A utility needs a switch for the point where a customer's branch leaves its 10 kV overhead line. Today a fault on the customer's side blacks out the whole feeder. The product is an outdoor boundary vacuum load switch, three-phase, hung on the pole, with its controller beside it. On an earth fault it opens by itself. On a short circuit it stays closed until the substation breaker has cut the current, then opens before the breaker recloses.

Linemen close and open it from the ground with a hook stick; the control room does so remotely. Its only supply is the line. When it is open, one failed switching element must not make the branch live. An internal arc must vent away from the lineman, who stands in front. The installer supplies the control cable.

We are a switchgear maker with sheet-metal, machining, winding and resin shops and a high-voltage bay. Foundries, forges, potteries, moulders, spring makers, platers and electronics assemblers supply us.

| Item | Target or limit |
|---|---|
| Volume | 2,000 a year |
| Cost to build | at most USD 2,800 |
| Rating | 12 kV, 630 A, 50 Hz |
| Fault current | 20 kA for 4 s; closing onto 50 kA peak |
| Withstand | 42 kV, 75 kV impulse; 48 and 85 kV across the open switch |
| Line connection | covered leads, 240 mm² |
| Outside creepage | at least 370 mm |
| Mass with leads | at most 210 kg |
| Cross-arm | 65 × 65 mm |
| Depth below the arm's underside | at most 650 mm |
| Hook-stick pull on the handle | at most 550 N |
| Pull to open | at most 40 N; a 150 N jerk does no harm |
| Opening time from command | at most 0.4 s |
| Weather | −30 to +55 °C, IP65 |

## Design

**What a boundary fault asks of the switch**

The switch never breaks 20 kA, because the substation does that. It must carry 20 kA for 4 s and survive closing onto 50 kA peak. The contacts therefore have to close at spring speed, whatever the lineman's hand does.

At 50 kA the touching contacts repel each other. With one touching spot of about 1 mm radius on a 44 mm contact, the force is 10⁻⁷ × 50,000² × ln(22/1) ≈ 770 N. I fit a contact spring of about 345 N/mm, compressed 7 mm: 2,400 N.

A vacuum gap can break down unseen, so it can't be the only barrier. Each phase gets a second gap in series.

**Fitting 75 kV under a cross-arm**

| Choice | Taken | Alternative | Why it loses |
|---|---|---|---|
| Insulation | SF6 at air pressure | air | live metal is 107 mm wide a phase, so air needs 3 × 107 + 4 × 120 = 801 mm across the phases, against a 490 mm tank; the extra sheet alone weighs 16 kg |
| Interrupters | lying | standing | 297 mm of interrupter and spring drive, a 148 mm rod and 80 mm of clearance fill 525 mm; the switch would hang about 720 mm below the arm |
| Second gap | swinging blades | longer vacuum stroke | still one element that can fail |
| Energy | charged springs | motor drives the contacts | 12 rpm × 18/82 ÷ 2.5 gives about 6°/s, so a 43° stroke takes 7 s |
| Tank walls | stainless steel | mild steel | an iron ring round each phase heats up at 630 A |

The cost limit keeps stainless steel out of the lid and the front cover. No phase passes through them, so both are plain steel.

**Vacuum breaks, blades isolate**

One shaft works all three phases. On each, glass-epoxy rods lift a bell crank, which pulls the lying interrupter shut through two short links. A second link swings a pair of copper blades onto a tongue on the bushing's stem.

The vacuum gap is about 9.6 mm, with 3 mm of wipe. A 60° turn of the shaft swings the blades about 32° and leaves about 28 mm between blade and tongue.

The blades must not draw an arc. An oil dashpot slows the shaft once the contacts have parted, which should hold the blades in for some 30 ms. That is three current zeros at 50 Hz; the delay is an estimate to be tested.

**A spring that a lineman can charge**

The closing spring pushes on a crank that is loose on the lever shaft. Pulling the lever's left end down takes the crank 43°, past dead centre at 37°, where it stays. Pulling the right end down first takes up 31° of lost motion, then nudges the crank back over centre. The crank flies shut ahead of the lever, so a slow hand can't slow the contacts.

The spring gives up 83 J. Stretching the opening spring takes about 41 J and pressing the three contact springs about 17 J, so the ratio is 1.4.

The charging torque peaks at 3,060 N × 58 mm ≈ 177 N m, with the lever 12° from level. At an eye 383 mm out, a vertical pull of 177 / (0.383 × cos 12°) ≈ 470 N is needed before friction. An eye nearer than about 330 mm would break the 550 N limit.

For remote work a gear motor swings the same lever shaft. An overrunning clutch leaves the hand free.

**Letting go with a light pull**

A pawl holds the closed shaft, and its tail rests on a half-round trip shaft. A pull ring or a solenoid turns that shaft 20° and frees the opening spring. The ring therefore works only against friction in the latch and the shaft's seal, and a light return spring.

The solenoid is fed through a switch that proves the closing spring is charged. Otherwise the crank's nose would still stand in the shaft's way.

**Current, creepage and supply**

The blade pair has 273 mm² of copper. At 20 kA for 4 s it warms by about (73 A/mm²)² × 4 s × 2×10⁻⁸ Ωm / 3.45 MJ/m³K ≈ 125 K. At the pin holes only 173 mm² is left, which would warm by about 310 K if no heat spread along the blade.

Porcelain bushings continue into bonded rubber boots and the covered leads. The surface path from earthed clamp to bare ferrule exceeds 900 mm, so five sheds are enough.

A transformer inside the tank turns 10 kV into 220 V for the controller. Three ring transformers measure phase current, and a fourth ring round all three phases measures earth-fault current.

**Pieces and how 2,000 a year are made**

| Pieces | Material | Process and what it asks |
|---|---|---|
| Tank, feet, bosses | stainless 304 | laser, fold, weld; bosses turned, threads blind or sealed |
| Lid, ribs | S235 | laser |
| Front cover | DC01 | deep drawn; large radii, no corner seams to leak |
| Hanger | S235 | laser, fold, weld, galvanise |
| Bushings | porcelain | fired; spigot and flange ground |
| Pole frames, transformer bodies | cast epoxy | pressure gelation, the voltage transformer cast under vacuum; pin holes reamed in a jig |
| Risers, blades, hinge blocks | copper ETP | sawn or blanked, milled, silvered |
| Interrupter stems | copper OFHC | turned, vacuum brazed |
| Rods and isolator links | G10 laminate | routed |
| Operating crank, drive arm, latch cam, bell cranks | 42CrMo4 | investment cast, nitrided; bores honed last |
| Pawl, stem links | 42CrMo4 | laser, reamed, nitrided, honed |
| Pole pins | 23MnB4 | cold headed, ground |
| Shafts that leave the gas | 17-4PH | turned, age-hardened, ground |
| Shaft cranks | 6061-T6 | sawn from an extrusion |
| Controller case; panel and door | SMC; A380 | compression moulded, so radio passes; die cast |
| Tank gaskets | EPDM | die-cut |

I buy the gear motor, solenoid, dashpot, damper, bearings, seals, limit switches, sockets, bursting disc, leads and fasteners.

**Order of assembly**

1. Weld, leak-test and paint the tank and cover.
2. Braze the interrupters; build the poles and the mechanism on the bench.
3. Bolt in the transformers and poles, then slide the main shaft through the cranks.
4. Fit the bushings and tighten the riser clamps from above.
5. Couple the mechanism, let it centre on the shaft and screw it down. Set gap and wipe.
6. Fit cover and lid. Fill from below, so that the heavier gas drives the air out at the top.
7. Add handles, rails, hanger and leads; test with the controller.

**Check against the brief**

| Target | Verdict |
|---|---|
| 2,000 a year | not shown; cycle times must be worked out, and 3 × 2,000 = 6,000 interrupters need a vacuum furnace or a supplier that we don't have |
| USD 2,800 | not costed, which must be done before release; plain steel lid and cover, extruded cranks and bought drives serve it |
| 12 kV, 630 A | to be tested; 3 × 630² × 150 µΩ ≈ 180 W is expected in the tank |
| 20 kA for 4 s | to be tested, above all at the blades' pin holes; how fast heat spreads from them must be worked out first, and the blades thickened if that is too slow |
| 50 kA peak | to be tested; contact force is three times the estimated repulsion |
| Withstand, closed and open | to be tested; the tightest gap to bare earthed metal is about 35 mm |
| 240 mm² leads | met; all six are bought as 240 mm² copper |
| Creepage | met, over 900 mm |
| Mass | met, about 185 kg |
| 65 mm arm | met; 92 mm between the clamp bolts |
| 650 mm below the arm | met, 566 mm |
| 550 N on the lever | to be tested; 470 N calculated leaves 80 N for friction |
| 40 N to open, 150 N jerk | to be tested; under 30 N expected |
| 0.4 s to open | missed after any closing, while the closing spring is spent; to be tested with it charged, about 0.22 s expected |
| Weather, IP65 | to be tested |
| One failed element | to be tested; there are two gaps in series, but the blades' 28 mm must hold alone |
| Arc vents to the rear | to be tested; the disc is in the rear wall and should burst at 0.5 bar |
| Supply from the line | to be tested; the inside transformer feeds the controller, whose capacitor must trip the switch while the line is dead |
| Earth fault, short circuit, control room | not shown; the controller's logic and a link from its telemetry socket are still to be designed, and the utility must tell us how soon its breaker recloses |

There are three weak spots. All stay open, and the first two must go:

- After any closing, the switch can't open, even on a fault, until a hand or the motor has recharged the closing spring. Before release, the mechanism and the solenoid's feed must be changed so that the switch opens with that spring spent, and this must be tested after closing onto 50 kA peak. Still to be worked out is a nose for the crank that drives the latch cam's roller shut and props it until the pawl has latched, then gives way to it, and gets back behind it when the spring is charged. Only with such a nose may the solenoid be fed past the switch that proves the charge. The model doesn't have this change yet.
- A second pull on the right end while the switch is closed and charged throws all 83 J into the damper, which is rated for 90 J as an emergency stop. The 7 J left must cover a stiff spring and the lineman's own pull, so the switch needs a larger damper, or a catch that blocks this pull.
- The tank holds about 0.4 kg of SF6, which must be recovered before the lid comes off. Air must be let in at the top meanwhile, as a vacuum would break the 0.5 bar disc. The utility must be asked whether it can recover the gas; its answer isn't in yet.

design.py (build123d, millimetres) builds the pieces and their assembly, and ends with product, the parts list, where each made piece names the folder of its shop programs. Its other words: bodies: what moves as one, the first standing still; joins: how the copies of a body hold; joints: a tree, each at 0 in the pose drawn; after: joints that move first; holds_by: the pair that keeps a setting, or hand, or load; stops: copies that meet at the end of a range; loops: pins that close a linkage; couples: gears, screws, belts and cables; followers: pushed along until they touch; springs: their two ends; order: each copy with the way it comes from, and how far; show: about six seconds of the product at work; along: threaded on before the wire is fixed; beside: lies by the product; yearly: how many are made in a year; spec: the ratings, loads, sizes and flows of such a product; drives: what moves each axis; tools: tool points with their payload; harnesses: wires and cables with their ends, holds and runs, cut to length; fills: oil, gas, sand, potting or vacuum in a vessel, not drawn. Part 1 of 8:

FILE: design.py
"""Pole-mounted 12 kV, 630 A boundary vacuum load switch with its controller; closed, right end of the lever down."""

from math import acos, asin, atan2, ceil, cos, degrees, dist, hypot, pi, radians, sin, sqrt, tan

from build123d import *


def polar(angle, r, aside=0.0, about=(0, 0)):
    """The point r along a ray and aside of it, anticlockwise."""
    a = radians(angle)
    return about[0] + r * cos(a) - aside * sin(a), about[1] + r * sin(a) + aside * cos(a)


def heading(a, b):
    return degrees(atan2(b[1] - a[1], b[0] - a[0])) % 360


def crank_angle(centre, crank, pin, link, side):
    """Where a crank stands whose link ends on a given pin."""
    d = dist(centre, pin)
    return heading(centre, pin) + side * degrees(acos((crank**2 + d**2 - link**2) / (2 * crank * d)))


SIDES = (-1, 1)
END_PLAY = 0.3
RUN, PRESS = 0.05, 0.04  # off a shaft that runs, and onto one that is pressed in
ROOT_R, UNDERCUT, CAST_R = 0.5, 0.3, 1.5  # at the shoulders of hardened pieces, and inside castings
EDGE_BREAK = 0.4  # on the cut edges of sheet that is too long for the tumbler
PITCH = {3: 0.5, 4: 0.7, 5: 0.8, 6: 1, 8: 1.25, 10: 1.5, 12: 1.75}  # ISO 261 coarse
TAP_RUN_OUT, DRILL_POINT = 3, 0.18  # pitches drilled beyond a thread; diameters that a drill's point adds

# Tank
TANK_X, TANK_Y = 235, 245
TANK_BOTTOM, TANK_TOP = 60, 430
WALL = 4
TANK_CORNER = 10
FLOOR_Z = TANK_BOTTOM + WALL
RIM_W, RIM_H, RIM_T = 30, 20, 4
RIM_X, RIM_Y = TANK_X + RIM_T, TANK_Y + RIM_T
FOOT_L, FOOT_W, FOOT_T = 440, 40, 4
FOOT_X, FOOT_Y = 132, -23
FOOT_SLOT, FOOT_SLOT_PITCH, FOOT_GAUGE = (25, 14), 340, 26
BOSS_D, BOSS_H = 18, 17
BOSS_THREAD = {8: 13, 12: 16}  # depths, tapped after welding
FLOOR_BAR = (30, 390, 16)
FLOOR_BAR_X = 174
EARTH_AT, EARTH_D, EARTH_L = (-223, 82), 22, 30
ELBOW_AT, ELBOW_W, ELBOW_L, SOCKET_OUT = (-204, 338), 48, 90, 66
SHAFT_WINDOW_D, WIRE_WINDOW_D, WIRE_WINDOW_AT = 60, 16, (-100, 346)
ELBOW_WINDOW_D, ELBOW_WINDOW_AT = 26, (ELBOW_AT[0], ELBOW_AT[1] + 2)
REAR_BEARING = (35, 12, 16, 29)  # ISO 12240-1 GE 20: outside, widths of the outer and the inner ring, sphere
REAR_FLANGE, REAR_STUD, REAR_STUD_HOLE = (52, 28, 16), 42, 13  # middle, ears, thickness; it floats 1.5 each way, and centres on the main shaft before its nuts are drawn up
REAR_BEARING_Y = TANK_Y - WALL - REAR_FLANGE[2] + REAR_BEARING[1] / 2
MAIN_SHAFT_Y = REAR_BEARING_Y - REAR_BEARING[2] / 2 - END_PLAY
FUSE_AT, FUSE_BOSS, FUSE_SPIGOT, FUSE_THREAD = (-60, 130), (34, 8), (28, 6), (20, 1.5)  # the 220 V fuse is changed from outside the gas
FUSE_HOLDER, FUSE_RING = (26, 56, 16), (23, 2)  # diameter, and lengths before and behind its flange
GASKET_T, GASKET_SHEET = 3.2, 4  # squeezed and free
LID_STOP, COVER_STOP, STOP_WALL = 16, 14, 1.5  # rings round the studs, which limit the squeeze
LID_BAND, COVER_BAND = (10, 26, 10), (9, 22, 60)  # width, ears, corner; narrow and of 50 Shore A, so that the sheet squeezes it between the studs
RELIEF_AT, RELIEF_BORE, RELIEF_D, RELIEF_SEAT_T, RELIEF_RING_T = (110, 340), 60, 110, 16, 4  # an inside arc vents away from the lineman
DISC_D, DISC_T, DISC_SKIN, RELIEF_THREAD = 76, 6, 1, 10
RELIEF_SCREWS = [polar(60 * k, 47) for k in range(6)]
RELIEF_GUARD_T, RELIEF_VENT = 3, 18  # the gap under the guard passes more than the bore
DISC_LEDGE = RELIEF_SEAT_T - DISC_T - GASKET_T

# Lid
LID_T = 4
LID_Z = TANK_TOP + GASKET_T
LID_TOP = LID_Z + LID_T
STUD_X, STUD_Y = 225, 234
LID_STUDS = [(STUD_X * i / 3, STUD_Y * j / 3) for j in (-3, -1, 1, 3) for i in (-3, -1, 1, 3) if 3 in (abs(i), abs(j))]
LID_BAR = (490, 26, 8)
RIB_H, RIB_T, LID_RIB_Y, LID_RIB_L = 25, 4, 75, 400  # lid and cover stay elastic until the disc bursts
LID_PAD, LID_PAD_T = 32, 5
LID_BRACKET_AT, LID_BRACKET_W, LID_BRACKET_T = LID_STUDS[4], 25, 3
LID_BRACKET_LIP, LID_BRACKET_STEP, LID_BRACKET_TIP = (-19, -12), 15, (65, 68)  # from the foot of its stud
LID_BOSS_AT, LID_BOSS_D, LID_BOSS_H = (-146, -23), 24, 10
LID_SPIGOT, VALVE_SPIGOT, HOLE_PLAY, PLUG_SEAL_T = (20, 8), (18, 17), 0.3, 1.5  # diameter and length

# Carrying rails
RAIL_X, RAIL_Y, RAIL_Z = 380, 238, 394
RAIL_W, RAIL_T, RAIL_BEND = 24, 4, 16
RAIL_BOLT_X = 262
STRUT_FOOT, STRUT_HEAD, STRUT_W = (255, 260), (341, 390), 22
LUG_L, LUG_W, LUG_T = 38, 25, 14

# Hanger
HANGER_X, HANGER_TOP = 105, 518
HANGER_FRONT, HANGER_REAR = -328, 275
ANGLE_W, ANGLE_H, ANGLE_T = 50, 25, 4
HANGER_BOLT_X, HANGER_BOLT_Z = 57, 419
HANGER_BOSS_D, FRONT_BOSS_L, REAR_BOSS_L = 20, 33, 20
LEG_T, LEG_FOOT, LEG_BELOW = 5, 78, 16
RIVET_HOLE, RIVET_HOLES = 3.5, [(s * x, z) for x, low in ((HANGER_BOLT_X, 18), (38, -8)) for s in SIDES for z in (low, 82)]  # for rating plates of two sizes
CLAMP_YS = (-299, 133)
CLAMP_PIN_X, CLAMP_PIN_H, CLAMP_R = 52, 32, 16
CLAMP_W, CLAMP_T, HOT_DIP_T = 26, 4, 0.07
CLAMP_PIN_Z = HANGER_TOP + CLAMP_PIN_H
HOOK_D, HOOK_L, HOOK_R, HOOK_TAIL, HOOK_ANGLE = 10, 96, 16, 16, 120
HOOK_THREAD, HOOK_HOLE, HOOK_OUT, HOOK_LEAN = 30, 12, (64, 66, 42, 58), (-42, -42, -10, -10)
SWING_D, SWING_L = 12, 168
SWING_UP, SWING_OPEN = (49, 36), 40
SWING_DOWN = -(degrees(atan2(CLAMP_PIN_H + 2 * ANGLE_T, HANGER_X - 2 * ANGLE_T - CLAMP_PIN_X)) - degrees(asin((2 * ANGLE_T + SWING_D / 2) / hypot(CLAMP_PIN_H + 2 * ANGLE_T, HANGER_X - 2 * ANGLE_T - CLAMP_PIN_X))))
SWING_NUT_AT = (141, 118, 142, 142)
STRAP_AT = (66, 88)
STRAP_W, STRAP_T, STRAP_NOSE, STRAP_L, STRAP_TAIL, STRAP_KINK = 36, 6, 36, 86, 56, 20

# Cover
COVER_Z = 237
COVER_W, COVER_H, COVER_CORNER, COVER_EDGE = 390, 266, 42, 18
COVER_T, COVER_RIB_X, COVER_RIB_L = 3, 38, 230
COVER_BACK, COVER_FRONT = -TANK_Y - GASKET_T, -485
FLANGE_W, FLANGE_H, FLANGE_CORNER, FLANGE_BEND = 462, 332, 72, 8
COVER_STUDS = [(x, s * 153) for s in SIDES for x in (-125, 0, 125)] + [(s * 218, z) for s in SIDES for z in (-107, 0, 107)]
GLAND_D, GLAND_T, GLAND_CIRCLE = 68, 8, 25.5
SHAFT_HOLE, LEVER_SPIGOT = 32.5, (32, 5)
GLAND_SPIGOT, GLAND_HOLE, GLAND_RING = 30.5, 8, (35, 2)  # each gland floats 1 each way, and centres on its shaft
GLAND_SCREWS = [polar(a, GLAND_CIRCLE) for a in (90, 210, 330)]
VALVE_AT, VALVE_D, VALVE_H = (-149, 144), 26, 5
VALVE_L, VALVE_BORE = 12, 5
LEVER_BOSS_D, LEVER_BOSS_L = 40, 36
SEAL_W = 7
GLAND_SEAT, O_RING_GROOVE = (62, 15, 9), (3, 1.5)  # outside, thickness, thread; width, depth

# Shafts along y, as (x, z), and their handles; angles run anticlockwise, seen from the front
LEVER_AXIS, MAIN_AXIS, TRIP_AXIS = (60, 295), (0, 205), (-80, 155)
LEVER_THROW, MAIN_THROW, TRIP_THROW = 43, 60, 20
LOST_MOTION, CLOSING_PULL = 31, 9  # the crank flies shut ahead of the lever, which is pulled past its rest to start it
SHAFT_D, SMALL_SHAFT_D = 20, 16
SHAFT_HEX, SHAFT_LEAD = 22, 10
LEVER_Y, LEVER_TILT = -537, -21
LEVER_HALF, LEVER_W, LEVER_T, LEVER_EYE_AT, LEVER_EYE_D = 403, 38, 6, 383, 20
LEVER_NOTCH = ((333, LEVER_W / 2), (355, -8), (360, -6), (367, LEVER_W / 2))
LEVER_HUB_D, LEVER_HUB_L, LEVER_SQUARE = 32, 14, 16
POINTER_Y, POINTER_TILT, POINTER_L, POINTER_W, POINTER_T = -513, -55, 65, 20, 2
TRIP_ARM_Y, TRIP_ARM_T, TRIP_ARM_W = -519, 4, 24
TRIP_ARM_KNEE, TRIP_ARM_EYE = (-34, -2), (-83, -51)
FLATS = 12
RING_R, RING_WIRE, RING_TURN, RING_HOLE = 25, 4, -55, 13

# Bushings
BUSHING_YS, BUSHING_Z = (-150, 0, 150), 198
BUSHING_HOLE = 90  # tank hole for 630 A bushings
BUSHING_SEAT = TANK_X + GASKET_T
BUSHING_FLANGE_D, BUSHING_FLANGE_T, BUSHING_FLATS = 116, 17, 106
BUSHING_IN, BUSHING_IN_D, BUSHING_BORE = 170, 64, 32
BUSHING_SPIGOT = (BUSHING_HOLE - 0.6, 7)  # ground, so that it centres in the wall
BUSHING_LIP, STEM_RING, STEM_RING_ROOM = (27, 6), (26, 4), 5  # the lip centres the stem, and backs the O-ring that seals the gas
RESIN_KEY_X, RESIN_KEY_W, RESIN_KEY_DEEP, RESIN_KEY_R = 200, 10, 1.5, 2  # grooves in stem and bore anchor the stem at one place
BUSHING_OUT, SHED_D, SHED_ROOT_D, SHED_PITCH, SHEDS = 365, 88, 72, 18, 5
BUSHING_NOSE_D, BUSHING_NOSE_L = 48, 14
BUSHING_END = BUSHING_OUT + BUSHING_NOSE_L
BUSHING_CLAMP_D, BUSHING_CLAMP_TOP, BUSHING_BOLT = 132, 262, 55
STEM_D, STEM_OUT, CRIMP_L = 26, 436, 40
BOOT_TIP, BOOT_D, BOOT_TIP_D = 510, 74, 32
BOOT_BORE, BOOT_MOUTH = 24.7, 45.6  # stretched 5% over stem and tail, and over the bushing's nose
TAIL_D, FERRULE_L = 26, 56
CORE_D, BARREL_CHAMFER = 21, 0.4  # the barrel of a tubular lug for 240 mm2, 21 x 26
TAILS = {
    "Source A": [(-551, -150, 208), (-593, -154, 243), (-625, -167, 292), (-636, -180, 338), (-630, -191, 383), (-605, -200, 421), (-564, -206, 448), (-509, -205, 463), (-445, -196, 465), (-389, -190, 449), (-336, -193, 414), (-297, -207, 373), (-266, -234, 328), (-254, -251, 305), (-247, -263, 288)],
    "Source B": [(-550, 1, 208), (-577, 1, 233), (-590, -7, 284), (-564, -41, 361), (-520, -75, 411), (-466, -102, 432), (-398, -127, 430), (-345, -151, 401), (-318, -175, 353), (-315, -197, 294), (-342, -211, 228), (-394, -204, 179), (-468, -172, 160), (-537, -133, 177), (-578, -102, 222), (-582, -82, 283), (-553, -72, 343), (-501, -69, 389), (-432, -63, 423), (-372, -54, 420), (-318, -33, 364), (-298, 17, 277), (-300, 49, 234), (-301, 62, 217)],
    "Source C": [(-553, 147, 196), (-583, 138, 213), (-586, 114, 261), (-551, 68, 333), (-506, 43, 385), (-449, 44, 418), (-381, 71, 423), (-312, 134, 378), (-290, 194, 301), (-304, 215, 224), (-321, 208, 183), (-338, 191, 154), (-376, 129, 117), (-441, 5, 137), (-474, -40, 196), (-480, -50, 260), (-465, -46, 324), (-446, -39, 372), (-421, -27, 405), (-401, -23, 413)],
    "Load A": [(574, -157, 211), (635, -179, 259), (656, -188, 322), (641, -178, 378), (585, -151, 415), (497, -133, 410), (415, -139, 373), (362, -162, 312), (358, -207, 219), (401, -240, 177), (486, -266, 179), (571, -272, 221), (619, -262, 292), (623, -234, 368), (589, -195, 424), (533, -154, 444), (472, -120, 429), (425, -101, 382), (408, -88, 323), (405, -84, 302)],
    "Load B": [(592, -7, 210), (663, -24, 249), (702, -36, 317), (696, -33, 392), (653, -22, 447), (575, -8, 472), (490, -3, 444), (438, -13, 375), (424, -29, 297), (454, -53, 218), (536, -86, 169), (609, -106, 178), (667, -113, 230), (690, -107, 303), (674, -88, 375), (634, -66, 405), (580, -42, 406), (559, -34, 402)],
    "Load C": [(585, 144, 199), (673, 123, 210), (729, 119, 248), (746, 133, 283), (741, 171, 327), (681, 236, 360), (602, 262, 367), (508, 240, 343), (466, 185, 297), (473, 128, 259), (543, 55, 232), (628, 30, 254), (667, 52, 291), (679, 103, 325), (671, 200, 337), (667, 222, 336)],
}

# Poles, in the x-z plane
POLE_Z = 325
CHEEK_IN, CHEEK_OUT = 42, 50
POLE_FOOT_Z, POLE_FOOT_T, POLE_BOLT_Y = FLOOR_Z + FLOOR_BAR[2], 16, 24
BOTTLE_X, STEM_NECK = -124, 25
WALL_SPRING, WALL_SPRING_H = (56, 28.5, 1.5), 2.5  # DIN 2093 C 56, 3.45 high when free; it holds the interrupter to the wall and never goes flat, so the riser is clamped on copper
RISER_W, RISER_T, RISER_SLOT = 32, 12, (16, 13)  # the slot lets its foot find the bushing's stem
RISER_FOOT_D, RISER_LUG, RISER_SLIT, RISER_SCREW, STEM_LEAD = 42, (28, 35), 3, 28, 2  # a split clamp; its screw stands upright, clear of the pole, under the open lid
RISER_X = BOTTLE_X - STEM_NECK - RISER_T
CERAMIC_D, CERAMIC_BORE, CERAMIC_L = 76, 64, 56
SHOULDER, CAP_H, CAP_T, CAP_BORE, SHIELD_T, SHIELD_MOUTH = 6, 8, 1, 30, 1, 53
BOTTLE_MID = SHOULDER + CAP_H + CERAMIC_L + SHIELD_T
BOTTLE_L = 2 * BOTTLE_MID - SHOULDER
CONTACT_D, CONTACT_T, CONTACT_SOCKET, CONTACT_AT, BOTTLE_STEM_D = 44, 12, 4, 65, 22
BELLOWS_AT, BELLOWS_D, BELLOWS_BORE = 96, 44, 32
BELLOWS_L = BOTTLE_L - CAP_T - BELLOWS_AT
CUP_R, VAPOUR_SHIELD, BELLOWS_SHIELD = (CERAMIC_D + CERAMIC_BORE) / 4, (29.5, 20), (25, 16)  # radius and height
STEM_THREAD, STEM_FLAT, RISER_THREAD = 22, (1.5, 38), 28
STEM_GUIDE = (48, 3.5, 16, 1)  # flange, its thickness, spigot, radii
TERMINAL_X, BRAID_W, BRAID_T, BRAID_BEND, BRAID_THREAD = 22, 32, 8, 18, 12
BRAID_SAG, BRAID_RUN = 38, 46  # it hangs down from the stem before it turns to the hinge block
TERMINAL_T = BRAID_T + 2.5  # palm and conical washer
ROD_HEX, ROD_HEX_L, PUSH_ROD_D, WIPE_THREAD = 17, 14.5, 12, 22
COLLAR_T = ROD_HEX_L + 3
CONTACT_SPRING = (32.5, 6.5, 44, 51, 3)  # outside, wire, fitted, free, active coils; 2,400 N closed
TRUNNION_L, TRUNNION_W, TRUNNION_H = 20, 35, 32
TRUNNION_X = TERMINAL_X + TERMINAL_T + COLLAR_T + CONTACT_SPRING[2] + TRUNNION_L / 2
WIPE, CONTACT_GAP = 3, 9.7
PIN_D = 10
BELL_PIVOT, BELL_ARM, BELL_STUB, CRANK_W = (72, 358), (-30, 20), (10, -32), 50  # its links give two thirds of the gap before the dashpot has braked the shaft
STEM_LINK_W, STEM_LINK_T, STUB_L, STUB_SEAT, PIVOT_PAD = 18, 5, 7, 6.8, (28, 4)
GUIDE_ROLLER_D, GUIDE_SLOT, GUIDE_PLAY = 16, (-1, 14), 0.2  # rollers on the trunnion run in slots of the cheeks
ROD_CRANK, ROD_L, ROD_T = 31, 148, 8
BLADE_HINGE, BLADE_PIN_R, BLADE_L, BLADE_W, BLADE_T, JAW_W = (150, 290), 40, 102, 28, 5, 20
LINK_CRANK, LINK_L, LINK_T, FORK_ROOT = 40, 118, 19, 27
BLADE_SPACER = (14, JAW_W - 0.4)  # keeps the open blades apart and off the link
BLADE_EDGE, JAW_DOME, JAW_RAMP = 2, 10, (2, 5)  # no sharp edge faces the isolating gap, and the blades find the tongue
LOCK_PLATE_W, LOCK_PLATE_T = 22, 2.5
JAW_X, JAW_L, JAW_RUN_OUT, BLOCK_PIN_X, BLOCK_BOLT_X, BLOCK_H = 145, 30, 5.5, 112, 92, 24
BELL_PIN = (BELL_PIVOT[0] + BELL_ARM[0], BELL_PIVOT[1] + BELL_ARM[1])
STUB_PIN, TRUNNION_PIN = (BELL_PIVOT[0] + BELL_STUB[0], BELL_PIVOT[1] + BELL_STUB[1]), (TRUNNION_X, POLE_Z)
BLADE_PIN = (BLADE_HINGE[0], BLADE_HINGE[1] - BLADE_PIN_R)
ROD_ANGLE = crank_angle(MAIN_AXIS, ROD_CRANK, BELL_PIN, ROD_L, -1)
LINK_ANGLE = crank_angle(MAIN_AXIS, LINK_CRANK, BLADE_PIN, LINK_L, 1)
ROD_PIN = polar(ROD_ANGLE, ROD_CRANK, about=MAIN_AXIS)
LINK_PIN = polar(LINK_ANGLE, LINK_CRANK, about=MAIN_AXIS)
ROD_Y = CRANK_W / 2 + END_PLAY
GUIDE_ROLLER_Y = ROD_Y + STEM_LINK_T + END_PLAY
BLADE_SPRING = (16, 2.5, 15, 19.5, 2.5)  # 290 N; tongue and hinge are wiped with PFPE contact grease, which SF6 leaves alone
BLADE_OUT = JAW_W / 2 + BLADE_T + LOCK_PLATE_T
BLADE_BOLT_L = round(2 * BLADE_OUT + BLADE_SPRING[2])
PIN_HEAD, CLIP_GROOVE, PIN_END = (15, 3), (8, 1.05), 3.5  # groove to DIN 6799
FRAME_PIN_GRIP, ROD_PIN_GRIP, LINK_PIN_GRIP = 2 * CHEEK_OUT + END_PLAY, 2 * (ROD_Y + ROD_T) + END_PLAY, CRANK_W + END_PLAY
FRAME_PIN_HOLES = (BELL_PIVOT, (BLOCK_PIN_X, BLADE_HINGE[1]), BLADE_HINGE)
LEG_SHEDS, LEG_SHED_T, LEG_SHED_OUT = (107, 125), 5, 12
POLE_FOOT_X, POLE_FOOT_L = 166, 40
LEG_WEB, LEG_RIB, LEG_RIBS = (12, 160), (10, 260), [(126, 92), (152, 132)]  # thickness and top, and each rib's x at both ends; they stiffen the load legs against the sideways force of a fault
BARRIER, BARRIER_AT, BARRIER_SCREWS, BARRIER_OFF = (150, 120, 2), (100, 328), [(62, 328), (138, 328)], 6
BEARING, BEARING_RACE, BEARING_WEB, BOND = (30, 42, 7), 34, 30, 0.1  # bore, outside, width; in the middle pole, against the rods' pull on the main shaft
CRANK_SCREW_WAY = 210  # a long key reaches it through the bushing's hole
FUSE_D, FUSE_L, FUSE_CAP, FUSE_OFF = 25, 140, 20, 18
FUSE_CLIPS = [(-124, LEG_SHEDS[1] + up) for up in (FUSE_CAP / 2, FUSE_L - FUSE_CAP / 2)]  # the fuse stands on the upper shed
FUSE_STRAP_W, FUSE_STRAP_T = 14, 2

# Instrument transformers
CT_X, CT_L, CT_BORE, CT_D, CT_EAR, CT_EAR_T = 190, 38, 70, 124, 74, 8
CT_CORE, CT_WINDING, CT_GAP = (84, 110, 22), 3, 8
LEAD_D, LEAD_WAY, LEAD_PITCH, LEAD_END = 3, 225, 16, 61
INSERTS = {4: (7, 12), 6: (12, 16)}  # outside and length
PROTECTOR, PROTECTOR_OFF = (12, 26, 14), 7
VT_CORE, VT_LEG, VT_STRIP, VT_Z = (138, 234), 40, 32, 116
VT_SECONDARY, VT_BARRIER, VT_PRIMARY, VT_EDGE = (2.5, 6, 140), (6, 16, 146), (16, 23, 110), 3  # from and to, off the leg, and length; 10 of barrier and 13 of resin round the primary
VT_SECTION_GAP, VT_CROSSOVER = 10, 2  # resin between the two sections of the primary, and their link, off the barrier
VT_BAND = (19, 0.5)  # draws the two halves of the core together
VT_BODY, VT_SHIFT, VT_FOOT, VT_FOOT_T = (182, 250, 104), 14, (60, 138), 12
VT_COIL_X = VT_SHIFT - (VT_CORE[0] - VT_LEG) / 2
VT_HORN_PITCH, VT_HORN_OUT, VT_HORN_UP = 60, 66, FUSE_CLIPS[0][1] - VT_Z

# Mechanism; a y is that of the piece's rear face
PLATE_W, PLATE_H, PLATE_T = 352, 248, 6
GUIDE_BORE, PILLAR_L = 16, 62
PLATE_SPIGOT = (12, 4.5, 21)  # of pillars and axle: diameter, length, and the end of its M10
PILLAR_D = GUIDE_BORE - 2 * RUN
REAR_PLATE_Y = -TANK_Y - BOSS_H
BAY_REAR = REAR_PLATE_Y - PLATE_T
BAY_FRONT = BAY_REAR - PILLAR_L
DECK_Y = BAY_FRONT - PLATE_T
MOUNTS = [(sx * 160, COVER_Z + sz * 104) for sx in SIDES for sz in SIDES]
MOUNT_HOLE = 11  # the mechanism floats, and centres on the main shaft before its screws are drawn up
BUSH_D, BUSH_L, BUSH_FLANGE_D, BUSH_FLANGE_T = 26, 12, 32, 3
ARM_T, ARM_R, ROLLER_R, HUB_D = 10, 11, 9, 32
ROLLER_BORE, ROLLER_PLAY = 12, 0.25
PAWL_Y, CAM_Y, CRANK_Y, WHEEL_Y = -270, -281, -293, -304.5
CRANK_PIN_Y, CAM_PIN_Y, OPENING_PIN_Y, TRIP_PIN_Y, COUPLING_PIN_Y, REST_PIN_Y = -279.5, -316, -352, -356, -247, -410
CRANK_PIN_TURN, OPENING_PIN_TURN = -47, 30  # these two pins lie clear of the arms
COUPLING_Y, COUPLING_L = -213, 44
SPRING_ARM, SPRING_ARM_ANGLE, SPRING_ARM_R = 85, 153, 15
SPRING_ANCHOR = (-162, 256)
SPRING_PIN = polar(SPRING_ARM_ANGLE, SPRING_ARM, about=LEVER_AXIS)
SPRING_ANGLE = heading(SPRING_ANCHOR, SPRING_PIN)
SPRING_Y = CRANK_Y - ARM_T / 2
GUIDE_SEAT, GUIDE_L, GUIDE_VENT, CLEVIS_SEAT, CLEVIS_W, CLEVIS_SPIGOT, CLEVIS_ROD = 17, 79, 4, 20, 24, 10, 88
CLOSING_SPRING = (59, 9.5, dist(SPRING_ANCHOR, SPRING_PIN) - GUIDE_SEAT - CLEVIS_SEAT, 153, 7.7)  # 180 N m at the lever, dead centre at 37 degrees; it stores 83 J
SPRING_PILOT = CLOSING_SPRING[0] / 2 - CLOSING_SPRING[1] - 1
CAM_R, CAM_ROLLER, CAM_STOP_R, CAM_STOP_ANGLE, CAM_STOP_D = 48, polar(108, 40), 33, 295, 15
OVERTRAVEL, DETENT = 3, 2.5  # degrees past closed; the notch that keeps the switch open
NOSE_R, NOSE_LEAN = 16, 16  # the nose ends beside the cam's roller, and props it while the pawl rises
DRIVE_ROLLER = (MAIN_AXIS[0] + CAM_ROLLER[0], MAIN_AXIS[1] + CAM_ROLLER[1])
NOSE = polar(heading(LEVER_AXIS, DRIVE_ROLLER) - NOSE_LEAN, -ROLLER_R - NOSE_R, about=(DRIVE_ROLLER[0] - LEVER_AXIS[0], DRIVE_ROLLER[1] - LEVER_AXIS[1]))
CAM_STOP = polar(CAM_STOP_ANGLE, CAM_STOP_R, about=MAIN_AXIS)
LATCH_PLAY, LATCH_LIFT = 0.9, 3  # the roller sets clear of the step, and the half round clear of the tail
PAWL_PIVOT, PAWL_ROLLER, PAWL_POST, PAWL_ANCHOR = (32, 150), (-ROLLER_R - LATCH_PLAY, 161.5), (-58, 170), (-58, 233)
PAWL_HEEL_L = 25  # rests on the cam's stop pin
PAWL_HEEL = polar(crank_angle(PAWL_PIVOT, PAWL_HEEL_L, CAM_STOP, ARM_R + CAM_STOP_D / 2, 1), PAWL_HEEL_L)
DETENT_ANGLE = crank_angle(MAIN_AXIS, CAM_R - DETENT + ROLLER_R, PAWL_PIVOT, dist(PAWL_PIVOT, PAWL_ROLLER), -1) + MAIN_THROW
WHEEL_WAY, WHEEL_OFFSET, WHEEL_CRANK, SLOT, SLOT_ARM_R = 300, 76, 50, (105, 127), 15
FINGER_ANGLE, FINGER_L, FINGER_R = 308, 92, 12
DRIVE_Y, DRIVE_T, DRIVE_LUG_D, DRIVE_LUG_R, STOP_ARM = BAY_REAR - BUSH_FLANGE_T - END_PLAY, 9, 20, 70, 50
DRIVE_LUG_ANGLE = FINGER_ANGLE - degrees(asin((FINGER_R + DRIVE_LUG_D / 2) / DRIVE_LUG_R))
DRIVE_LUG, CRANK_HEEL = polar(DRIVE_LUG_ANGLE, DRIVE_LUG_R), polar(DRIVE_LUG_ANGLE - LOST_MOTION, DRIVE_LUG_R, -DRIVE_LUG_D / 2 - ARM_R)
CRANK_BUSH = (23, SHAFT_D, 15)  # ISO 3547
CRANK_EAR, CRANK_EAR_R = polar(64, 52), 9
TOOLING_HOLE, TOOLING_HOLE_AT = 8, polar(FINGER_ANGLE, FINGER_L)  # the crank is screwed down by it for milling
MODULE, WHEEL_TEETH, PINION_TEETH, BACKLASH = 1.5, 82, 18, 0.1
PINION_W, PINION_HUB, PINION_SCREW = 12, (22, 23), 18
WHEEL_AXIS = polar(WHEEL_WAY, WHEEL_OFFSET, about=LEVER_AXIS)
SLOT_ANGLE = WHEEL_WAY - (LEVER_THROW - CLOSING_PULL) / 2
WHEEL_ANGLE = SLOT_ANGLE - degrees(asin(WHEEL_OFFSET * sin(radians(WHEEL_WAY - SLOT_ANGLE)) / WHEEL_CRANK))
WHEEL_ROLLER = polar(WHEEL_ANGLE, WHEEL_CRANK, about=WHEEL_AXIS)
CLOSING_STROKE = [(41, MAIN_THROW), (28, 38), (12, 12), (4, 2.4), (0, 0)]  # degrees of crank and main shaft, from where the nose meets the roller
MOTOR_AXIS = (WHEEL_AXIS[0], WHEEL_AXIS[1] - MODULE * (WHEEL_TEETH + PINION_TEETH) / 2)
MOTOR_FRAME, GEARHEAD_L, MOTOR_D, MOTOR_L, MOTOR_SHAFT_D = 90, 58, 68, 80, 12
MOTOR_SCREWS = [polar(a, 52) for a in (45, 135, 225, 315)]
PILLARS = [
    polar(SPRING_ARM_ANGLE, STOP_ARM, -SPRING_ARM_R - PILLAR_D / 2, LEVER_AXIS),
    polar(FINGER_ANGLE + LEVER_THROW, FINGER_L - 4, FINGER_R + PILLAR_D / 2, LEVER_AXIS),
    SPRING_ANCHOR,
    (-30, 123),
    (162, 176),
]  # the first two stop the crank
OPENING_Y, OPENING_T, OPENING_ARM, OPENING_ANGLE = -339.5, 25, 68, 237
FLYWHEEL_R, FLYWHEEL_ARC = 76, (168, 284)  # its mass sets the speed of the contacts, and carries them through the wipe
BUFFER_Y, BUFFER_ARM, BUFFER_ANGLE = -351, 45, 142
OPENING_POST = polar(OPENING_ANGLE, OPENING_ARM, about=MAIN_AXIS)
OPENING_ANCHOR = (OPENING_POST[0], 352)
BUFFER_HIT = polar(BUFFER_ANGLE - MAIN_THROW, BUFFER_ARM, about=MAIN_AXIS)
BUFFER_D, BUFFER_L, BUFFER_STROKE, BUFFER_SPARE, BUFFER_CAP = 20, 110, 22, 0.5, 6  # met at 32 degrees and 5.2 of gap; it keeps the blades in for 30 ms after the contacts part
BUFFER_ROD_D, BUFFER_CAP_D, BUFFER_NUT = 6, 16, (24, 6)
BUFFER_BLOCK_X, BUFFER_BLOCK, BUFFER_SCREW = 55, (25, 54, 30), 19
BUFFER_PINS = [(BUFFER_BLOCK_X + BUFFER_BLOCK[0] / 2 + 3, BUFFER_HIT[1] + s * BUFFER_SCREW) for s in SIDES]  # they take the blow
BUFFER_UP = DECK_Y - BUFFER_Y
DAMPER_L, DAMPER_STROKE, DAMPER_WAY, DAMPER_PILLAR_D = 58, 6, -17, 32  # takes what the closing spring has to spare
DAMPER_MOUTH = polar(DAMPER_WAY, CRANK_EAR_R + BUFFER_CAP + BUFFER_SPARE, about=polar(0, *CRANK_EAR, LEVER_AXIS))
DAMPER_PILLAR = polar(DAMPER_WAY, 22, about=DAMPER_MOUTH)
TRIP_LEVER_Y, TRIP_LEVER_L, TRIP_LEVER_R = -338, 76, 8
TRIP_POST, TRIP_ANCHOR = (TRIP_AXIS[0] - TRIP_LEVER_L, TRIP_AXIS[1]), (TRIP_AXIS[0] - TRIP_LEVER_L, 235)
TRIP_STOPS = [polar(180, 55, -TRIP_LEVER_R - 3, TRIP_AXIS), polar(180 + TRIP_THROW, 55, TRIP_LEVER_R + 3, TRIP_AXIS)]
COIL_ARM, COIL_Z, COIL, COIL_EAR, PLUNGER_R = 42, 201, (34, 60, 20), 23, 5
COIL_X = TRIP_AXIS[0] - COIL_ARM
COIL_STROKE = round(COIL_ARM * tan(radians(TRIP_THROW)) - (TRIP_LEVER_R + PLUNGER_R) * (1 / cos(radians(TRIP_THROW)) - 1) - 0.05, 1)
POST_D, POST_GROOVE, POST_COLLAR, SHORT_POST, LONG_POST = 8, 1, 1.5, 8, 20  # lengths to the groove
OPENING_POST_D, OPENING_POST_L, OPENING_POST_SEAT = 10, 21.5, 20
POST_NECK, OPENING_NECK = (d - 2 * POST_GROOVE for d in (POST_D, OPENING_POST_D))
ANCHOR_D, ANCHOR_TIP, ANCHOR_NECK, ANCHOR_THREAD, ANCHOR_L = 22, (14, 11), 12, 16, DECK_Y - OPENING_Y + OPENING_T + OPENING_POST_L
REST_Y, REST_ARM = DECK_Y - ANCHOR_L - SHORT_POST, polar(253, 35)  # its spring keeps the lever against the crank, so that the lever shows whether it is charged
REST_POST = polar(0, *REST_ARM, LEVER_AXIS)
REST_ANCHOR = (164, REST_POST[1])
RETURN_WIRE, PAWL_WIRE, OPENING_WIRE, LEVER_WIRE = 0.8, 1.3, 5.3, 3.2
OPENING_EYE, LEVER_SPRING_EYE = 19, 18  # the end coils are coned in to small hooks, which bend less
RETURN_SPRING = (9, RETURN_WIRE, dist(TRIP_POST, TRIP_ANCHOR) + POST_NECK + RETURN_WIRE, 57, 52)  # 4 to 8 N
PAWL_SPRING = (12, PAWL_WIRE, dist(PAWL_POST, PAWL_ANCHOR) + POST_NECK + PAWL_WIRE, 51, 23)  # 20 to 48 N
OPENING_SPRING = (40, OPENING_WIRE, dist(OPENING_POST, OPENING_ANCHOR) + (OPENING_NECK + ANCHOR_NECK) / 2 + OPENING_WIRE, 128, 17)  # 1,060 N closed, 385 N open
LEVER_SPRING = (30, LEVER_WIRE, dist(REST_POST, REST_ANCHOR) + (POST_NECK + ANCHOR_NECK) / 2 + LEVER_WIRE, 91, 16)  # 85 to 190 N, 3 to 6 N m at the lever
LEVER_SPRING_TENSION = 50  # N, wound into its coils
HOOK_GROOVE_R, CRANK_HUB_D, TRIP_HUB_D, AXLE_HEAD, POINTER_SPIGOT = 3, 36, 26, (22, 5), (9, 7)
TRIP_JOURNAL, TRIP_GROOVE, LATCH_FLAT = 12, (9, -1.3, -0.15), -2  # groove to DIN 6799
SHAFT_THREADS = {5: 11, 8: 17, 10: 19}  # depths
LATCH_WAY = heading(TRIP_AXIS, PAWL_PIVOT) - TRIP_THROW  # the tail laps 1.6 over the half round, and is free after 12 degrees
PAWL_TAIL, PAWL_GUARD = dist(PAWL_PIVOT, TRIP_AXIS) - LATCH_FLAT - LATCH_PLAY, 19  # radius and degrees
PAWL_TIP = polar(180 - degrees(asin((TRIP_AXIS[1] + SMALL_SHAFT_D / 2 + LATCH_LIFT - PAWL_PIVOT[1]) / PAWL_TAIL)), PAWL_TAIL, about=PAWL_PIVOT)

# Position switches, terminals and what holds the wiring
SWITCH, SWITCH_BACK, SWITCH_SCREW, SWITCH_REACH, SWITCH_PRESS = (30, 49, 17.5), 18, 12.7, 34, 2  # it snaps over after 0.4
LOBE_R, SWITCH_CAM_R = 18.5, 15
LIMIT_LAG = 13  # the cams are set late, so that the motor runs to 3 degrees from each end of the lever's travel
SWITCH_R = LOBE_R - SWITCH_PRESS + SWITCH_REACH
LIMIT_WAY, LIMIT_CAM_Y, AUXILIARY_WAY, AUXILIARY_Y = 180, DECK_Y - 4, 270, -410
SWITCH_BRACKET_AT, SWITCH_BRACKET = (26, MAIN_AXIS[1] - SWITCH_R), (-47, DECK_Y - AUXILIARY_Y, 25, 26, 4)  # top, height, foot, width, thickness
WIRE_GUARD_AT, WIRE_GUARD = (-84, 250), (78, 74, -27, 14, 2)
BRACKET_SCREWS, GUARD_SCREWS = [(17, s * 6) for s in SIDES], [(-11, 0), (-21, 0)]
RAIL_AT, DIN_RAIL_L, DIN_RAIL_SCREW = (-122, 292), 96, 25
TERMINALS, TERMINAL_PITCH, TERMINAL_HALF, TERMINAL_ENTRY = 14, 5.2, 21, 22
TIE_MOUNT_H, TIE_PAD_H, LOW_RUN_Z, RING_LUG_T = 10, 5, 88, 0.8
SOCKET_HOLE, SOCKET_L, SOCKET_PITCH, TANK_SOCKET_RING = 24.5, 8, 4.5, (28, 2)
TANK_SOCKET_FLANGE, TANK_SOCKET_THREAD = (40, 4), 5
TANK_SOCKET_SCREWS = [(16 * u, 16 * v) for u in SIDES for v in SIDES]
CABLE_GLAND, CABLE_GLAND_THREAD, CABLE_GLAND_L, CABLE_GRIP = (16, 20), 10, 24, 8.5  # M16 x 1.5 to EN 62444, and across flats
BASKET, BASKET_T, BASKET_Z, BASKET_STUD = (140, 42, 26), 1, 351, 84

# Controller; u to the right, v up, w out of the mouth, from the rim
CASE_R, CASE_BODY_R, CASE_L, CASE_DOME, CASE_T = 138, 108, 235, 50, 4
CASE_AT, CASE_YAW, CASE_ROLL = (506, -472), -41, -64.5
CASE_TILT = degrees(atan2(CASE_R - CASE_BODY_R + CASE_DOME, CASE_L - CASE_DOME) - asin(CASE_DOME / hypot(CASE_R - CASE_BODY_R + CASE_DOME, CASE_L - CASE_DOME)))
CASE_FIN, CASE_FIN_HOLE, CASE_FIN_HOLES = (131, 92, 12), 9, [(-121, w) for w in (-76, -116)]  # reach, length, thickness; for two M8 in the pole bracket
PANEL_R, PANEL_T, PANEL_W = 126, 4, -32
PANEL_FLAT = 124.3  # for the gate, behind the hinge
SEAL_T, SEAL_ROOM, SEAL_LAND_R = 3, 2.1, 123.5  # gaskets of panel and door, free and squeezed; the land that stops the panel
PANEL_BACK = PANEL_W - PANEL_T
CASE_LEDGE = PANEL_BACK - SEAL_ROOM
CASE_STEP = CASE_LEDGE - CASE_T
DIE_WALL, DIE_R = 3, 1.2  # wall and inside radius of the die castings
PANEL_SCREWS = [polar(54 + 72 * k, 117) for k in range(5)]
SCREW_INSERT = (8, 10, 7.5)  # self-tapping, M5 inside: outside, length, hole
SOCKETS, SOCKET_D, SOCKET_FLANGE_T, SOCKET_BODY_D, SOCKET_BODY_L = [(s * 85, 0) for s in SIDES], 39, 3, 21, 14
SOCKET_SCREWS = [polar(a, 16) for a in (60, 180, 300)]
SOCKET_BOSSES = [(u + a, v + b) for u, v in SOCKETS for a, b in SOCKET_SCREWS]
CAPS, CAP_TURN = [(s * 48, 49) for s in SIDES], 85
CAP_THREAD, CAP_THREAD_L = 30, 9
SELECTOR_AT, SELECTOR_L, LAMP_AT, LAMP_L = (0, 79), 30, (42, 88), 20
CAP_NUT, SELECTOR_NUT, LAMP_NUT, BACK_NUT_T = (24, 30), (16, 22), (12, 16), 3  # thread and across flats
SOCKET_RING, CAP_RING, SELECTOR_RING, LAMP_RING = (23, 2), (26, 2), (18, 2), (13, 1)  # O-rings under the flanges: bore and cord
CAST_PLAY = 0.4  # on holes that are used as cast
HATCH, HATCH_V, HATCH_W = (114, 86), -46, -11  # along the middle of its rim
WINDOW, KEY_PLATE = (98, 66), (105, 77, 1)
DATA_PLATES, DATA_PLATE = [(s * 84, HATCH_V) for s in SIDES], (30, 40)
DOOR_HINGE, DOOR_T, DOOR_LIP, DOOR_OPEN, DOOR_SCREW_V = (-103, -4), 8, 4.7, 164, 12
DOOR_PIN, DOOR_PIN_HOLE, DOOR_LUG_W, PANEL_LUG_W, HINGE_R = (3, 36), 3.2, 25, 5.5, 3.5
DOOR_SEAL_W, DOOR_GROOVE_W, DOOR_RECESS = 4.2, 5.6, (103, 75)
DOOR_SCREW_OUT, DOOR_FERRULE = 8, (8, 8)  # the screw's reach into the panel; its ferrule's shank and height
CARD_T, BOARD_T = 0.5, 1.6
DISPLAY_AT, DISPLAY = (22, -60), (50, 36, 11.5)
KEYS = [(u, v) for u in (17, 28, 39) for v in (-20, -31)]
STATUS_LAMPS = [(5, v) for u, v in KEYS[:2]]
DIP_AT, DIP = (-31, -23), (12, 10, 12)
DISPLAY_BOARD, DISPLAY_BOARD_V, DISPLAY_BOARD_W = (124, 82), -43, -42
BOARD_SCREWS = [(s * HATCH[0] / 2, HATCH_V + v) for s in SIDES for v in (-27, 27)] + [(14, -7.5)]
MAIN_BOARD, SPACER_W, SPACER_L = (196, 156), -44, 70  # diameter and across its flats
SPACERS = [(78 * u, 38 * v) for u, v in ((-1, -1), (1, -1), (-1, 1), (0, 1), (1, 1))]
PANEL_EARTH = (50, 19)
REMOTE_AT, REMOTE, AERIAL_TOP = (430, -470), (33, 12, 70), 134

# Standard fasteners: across flats or head diameter, and height
HEX = {5: (8, 3.5, 4.7), 6: (10, 4, 5.2), 8: (13, 5.3, 6.8), 10: (16, 6.4, 8.4), 12: (18, 7.5, 10.8)}
CAP_HEAD = {4: (7, 3), 6: (10, 5), 8: (13, 6), 10: (16, 8)}
PAN_HEAD = {3: (5.6, 2.4), 4: (8, 3.1), 5: (9.5, 3.7), 6: (12, 4.6)}
WASHER = {5: (5.3, 10, 1), 6: (6.4, 12, 1.6), 8: (8.4, 16, 1.6), 10: (10.5, 20, 2), 12: (13, 24, 2.5)}
WIDE_WASHER = {8: (8.4, 24, 2), 12: (13, 37, 3)}  # ISO 7093
HEAVY_WASHER = {8: (8.4, 21, 4)}  # DIN 7349
CONICAL_WASHER = {6: (6.4, 14, 1.5), 8: (8.4, 18, 2), 10: (10.5, 23, 2.5), 12: (13, 29, 3)}  # DIN 6796, pressed flat
LOCK_WASHER = {4: (4.3, 8, 0.5)}  # DIN 6798, pressed flat
CONTACT_WASHER = {8: (8.2, 16, 1.4), 10: (10.25, 20, 1.6)}  # NF E 25-511, pressed flat
STUD_COLLAR = {6: 0.8, 8: 2.5, 10: 2.5}  # ISO 13918
O_RING_WIDE, O_RING_DEEP = 1.4, 0.75  # a face groove, in cords
UP = (Align.CENTER, Align.CENTER, Align.MIN)
DOWN = (Align.CENTER, Align.CENTER, Align.MAX)


# Sketches that many pieces share


def outline(*points, plane=Plane.XY):
    """A polygon; a third number rounds that corner, or chamfers it if negative."""
    with BuildSketch(plane) as sketch:
        Polygon(*[p[:2] for p in points], align=None)
        for p in points:
            if len(p) > 2:
                (fillet if p[2] > 0 else chamfer)(sketch.vertices().sort_by_distance((p[0], p[1], 0))[0], abs(p[2]))
    return sketch.sketch


def half_section(*points):
    """The (radius, z) outline of a round piece."""
    return outline(*points, plane=Plane.XZ)


def discs(d, *places, plane=Plane.XY):
    with BuildSketch(plane) as sketch:
        with Locations(*(places or [(0, 0)])):
            Circle(d / 2)
    return sketch.sketch


def rounded(w, h, r, at=(0, 0), plane=Plane.XY):
    with BuildSketch(plane) as sketch:
        with Locations(at):
            RectangleRounded(w, h, r)
    return sketch.sketch


def hexagon(across, plane=Plane.XY):
    with BuildSketch(plane) as sketch:
        RegularPolygon(across / 2, 6, major_radius=False)
    return sketch.sketch


def flatted(d, w, h, plane=Plane.XY):
    """A circle with flats w and h apart."""
    with BuildSketch(plane) as sketch:
        Circle(d / 2)
        Rectangle(w, h, mode=Mode.INTERSECT)
    return sketch.sketch


def web(*eyes, plane=Plane.XY):
    """The tangent outline round (x, y, radius) eyes, listed anticlockwise."""
    pairs = list(zip(eyes, eyes[1:] + eyes[:1]))
    normals = [heading(a, b) - degrees(acos((a[2] - b[2]) / dist(a[:2], b[:2]))) for a, b in pairs]
    with BuildSketch(plane) as sketch:
        with BuildLine():
            for (a, b), n, following in zip(pairs, normals, normals[1:] + normals[:1]):
                Line(polar(n, a[2], about=a), polar(n, b[2], about=b))
                CenterArc(b[:2], b[2], n, (following - n) % 360)
        make_face()
    return sketch.sketch


def strip(points, t, r, plane=Plane.XY):
    """The edge of a sheet t thick, bent at inside radius r along a centre line."""
    ways = [heading(a, b) for a, b in zip(points, points[1:])]
    faces = {}
    for side in SIDES:
        faces[side] = [polar(ways[0], 0, side * t / 2, points[0])]
        for p, before, after in zip(points[1:], ways, ways[1:]):
            turn = (after - before + 180) % 360 - 180
            faces[side].append((*polar(before + turn / 2, 0, side * t / 2 / cos(radians(turn / 2)), p), r if turn * side > 0 else r + t))
        faces[side].append(polar(ways[-1], 0, side * t / 2, points[-1]))
    return outline(*faces[-1], *faces[1][::-1], plane=plane)


def racetrack(straight, bore, outside, plane=Plane.XY):
    """A ring, drawn out along x by a straight length."""
    with BuildSketch(plane) as sketch:
        for d, mode in ((outside, Mode.ADD), (bore, Mode.SUBTRACT)):
            if straight:
                SlotCenterToCenter(straight, d, mode=mode)
            else:
                Circle(d / 2, mode=mode)
    return sketch.sketch

def inside_corners(sketch):
    """The corners of an outline where it turns inward."""
    face = sketch.face()
    return [corner for corner in face.outer_wire().vertices() if sum(face.is_inside((*polar(a, 0.2, about=tuple(corner)), corner.Z)) for a in range(1, 360, 10)) > 19]


def foot_of(part, z):
    """The edges where bosses stand on the face at this height."""
    return [edge for face in part.faces().filter_by(Plane.XY).filter_by_position(Axis.Z, z - 0.01, z + 0.01) for wire in face.inner_wires() for edge in wire.edges()]


def rims(part, *heights):
    """The outer edges of the level faces at these heights."""
    return [edge for z in heights for face in part.faces().filter_by(Plane.XY).filter_by_position(Axis.Z, z - 0.01, z + 0.01) for edge in face.outer_wire().edges()]


def tap_drill(d, pitch=None):
    return round(d - (pitch or PITCH[d]) + 0.01, 1)


def tapped_hole(d, depth, plane):
    """A blind thread under a plane, with the tap drill's hole beyond it."""
    core, bottom = tap_drill(d) / 2, -depth - TAP_RUN_OUT * PITCH[d]
    with BuildPart() as hole:
        revolve(half_section((0, 0), (d / 2, 0), (d / 2, -depth), (core, -depth), (core, bottom), (0, bottom - 2 * DRILL_POINT * core)), Axis.Z)
    return plane * hole.part


def drilled_hole(d, depth):
    """A blind hole under z = 0, with a point of 118 degrees."""
    with BuildPart() as hole:
        revolve(half_section((0, 0), (d / 2, 0), (d / 2, -depth), (0, -depth - d / 2 / tan(radians(59)))), Axis.Z)
    return hole.part


def threaded_end(d, shoulder, tip):
    """The (radius, z) points of an outside thread, from its relief at the shoulder to the middle of its tip."""
    root, relief = d / 2 - 0.75 * PITCH[d], shoulder + 2 * PITCH[d] * (1 if tip > shoulder else -1)
    return [(root, shoulder), (root, relief), (d / 2, relief), (d / 2, tip, -0.8 * PITCH[d]), (0, tip)]


def plate_spigot(shoulder, way):
    """The (radius, z) points of an end that is located in a plate and drawn up by a nut."""
    d, length, end = PLATE_SPIGOT
    return [((d - RUN) / 2, shoulder), ((d - RUN) / 2, shoulder + way * length), *threaded_end(10, shoulder + way * length, shoulder + way * end)]


def seat_root(r, shoulder, way, relieved):
    """The (radius, z) points from a shoulder out to its seat: square in the blank, a rounded undercut once ground."""
    return [(r - UNDERCUT, shoulder, ROOT_R), (r - UNDERCUT, shoulder + way), (r, shoulder + 1.5 * way)] if relieved else [(r, shoulder)]


def face_groove(bore, cord):
    """The room of an O-ring in a face that looks down from z = 0."""
    return make_tube(bore + cord + O_RING_WIDE * cord, bore + cord - O_RING_WIDE * cord, O_RING_DEEP * cord)


def gear_outline(teeth):
    """Involute teeth of 20 degrees, the first along +x."""
    pitch = MODULE * teeth / 2
    base, root, tip = pitch * cos(radians(20)), pitch - 1.25 * MODULE, pitch + MODULE
    involute = lambda r: tan(acos(base / r)) - acos(base / r)
    half = lambda r: degrees((pi * MODULE - 2 * BACKLASH) / (4 * pitch) + involute(pitch) - involute(max(r, base)))
    with BuildLine() as tooth:
        for s in SIDES:
            ThreePointArc(*[polar(s * half(r), r) for r in (max(base, root), pitch, tip)])
            if root < base:
                Line(polar(s * half(root), root), polar(s * half(base), base))
        Line(polar(-half(tip), tip), polar(half(tip), tip))
        Line(polar(half(root), root), polar(360 / teeth - half(root), root))
    with BuildSketch() as sketch:
        make_face([edge.rotate(Axis.Z, 360 * k / teeth) for k in range(teeth) for edge in tooth.edges()])
    return sketch.sketch


def level(z):
    return Plane.XY.offset(z)


def underside(z):
    return Plane((0, 0, z), z_dir=(0, 0, -1))


def seen_from(origin, point):
    return point[0] - origin[0], point[1] - origin[1]


# Tank


def make_tank_shell():
    x, y = TANK_X - WALL / 2, TANK_Y - WALL / 2
    with BuildPart() as shell:
        extrude(strip([(-x, TANK_Y - WALL), (-x, -y), (x, -y), (x, TANK_Y - WALL)], WALL, TANK_CORNER - WALL), TANK_TOP - RIM_T - FLOOR_Z)
        extrude(discs(BUSHING_HOLE, *[(y, BUSHING_Z - FLOOR_Z) for y in BUSHING_YS], plane=Plane.YZ), TANK_X, both=True, mode=Mode.SUBTRACT)
        for d, at in ((SHAFT_WINDOW_D, MAIN_AXIS), (WIRE_WINDOW_D, WIRE_WINDOW_AT)):
            extrude(discs(d, seen_from((0, FLOOR_Z), at), plane=Plane.XZ), TANK_Y, mode=Mode.SUBTRACT)
    return shell.part


def make_rear_wall():
    with BuildPart() as wall:
        Box(2 * TANK_X, TANK_TOP - RIM_T - FLOOR_Z, WALL, align=(Align.CENTER, Align.MIN, Align.MIN))
        for d, at in ((ELBOW_WINDOW_D, ELBOW_WINDOW_AT), (RELIEF_BORE, RELIEF_AT), (FUSE_SPIGOT[0] + HOLE_PLAY, FUSE_AT)):
            extrude(discs(d, seen_from((0, FLOOR_Z), at)), WALL, mode=Mode.SUBTRACT)
        chamfer(rims(wall, 0), EDGE_BREAK)
    return wall.part


def make_tank_floor():
    with BuildPart() as floor:
        extrude(outline((-TANK_X, -TANK_Y, TANK_CORNER), (TANK_X, -TANK_Y, TANK_CORNER), (TANK_X, TANK_Y), (-TANK_X, TANK_Y)), WALL)
        chamfer(rims(floor, 0), EDGE_BREAK)
    return floor.part


def make_rim(half):
    """A mitred angle along x; its heel is the x axis and its wide leg points to +y."""
    with BuildPart() as rim:
        extrude(outline((0, 0), (0, -RIM_H), (RIM_T, -RIM_H), (RIM_T, -RIM_T), (RIM_W, -RIM_T), (RIM_W, 0), plane=Plane.YZ), half, both=True)
        extrude(outline((-half, 0), (half, 0), (0, half)), -RIM_H, mode=Mode.INTERSECT)
    return rim.part


def make_rim_end():
    return make_rim(RIM_X)


def make_rim_side():
    return make_rim(RIM_Y)


def make_foot(dressed=True):
    with BuildPart() as foot:
        extrude(strip([(FOOT_T / 2, TANK_BOTTOM), (FOOT_T / 2, FOOT_T / 2), (FOOT_W, FOOT_T / 2)], FOOT_T, 5, Plane.XZ), FOOT_L / 2, both=True)
        if dressed:
            chamfer(foot.edges().filter_by(Axis.Y).group_by(Axis.X)[-1] + foot.faces().filter_by(Plane.XZ).edges(), EDGE_BREAK)
        with BuildSketch():
            with Locations(*[(FOOT_GAUGE, s * FOOT_SLOT_PITCH / 2) for s in SIDES]):
                SlotOverall(*FOOT_SLOT, rotation=90)
        extrude(amount=FOOT_T, mode=Mode.SUBTRACT)
    return foot.part


def make_floor_bar():
    with BuildPart() as bar:
        Box(*FLOOR_BAR, align=UP)
        extrude(discs(8, *[(0, y + s * POLE_BOLT_Y) for y in BUSHING_YS for s in SIDES]), FLOOR_BAR[2], mode=Mode.SUBTRACT)
    return bar.part


def make_tube(outside, bore, length):
    with BuildPart() as tube:
        extrude(racetrack(0, bore, outside), length)
    return tube.part


def make_short_boss(outside, d, length):
    with BuildPart() as boss:
        extrude(racetrack(0, tap_drill(d), outside), length)
        extrude(discs(d, plane=level(length)), -BOSS_THREAD[d], mode=Mode.SUBTRACT)
    return boss.part


def make_weld_boss():
    return make_short_boss(BOSS_D, 8, BOSS_H)


def make_front_hanger_boss():
    return make_tube(HANGER_BOSS_D, 12, FRONT_BOSS_L)


def make_rear_hanger_boss():
    return make_short_boss(HANGER_BOSS_D, 12, REAR_BOSS_L)


def make_earth_boss():
    return make_tube(EARTH_D, 12, EARTH_L)
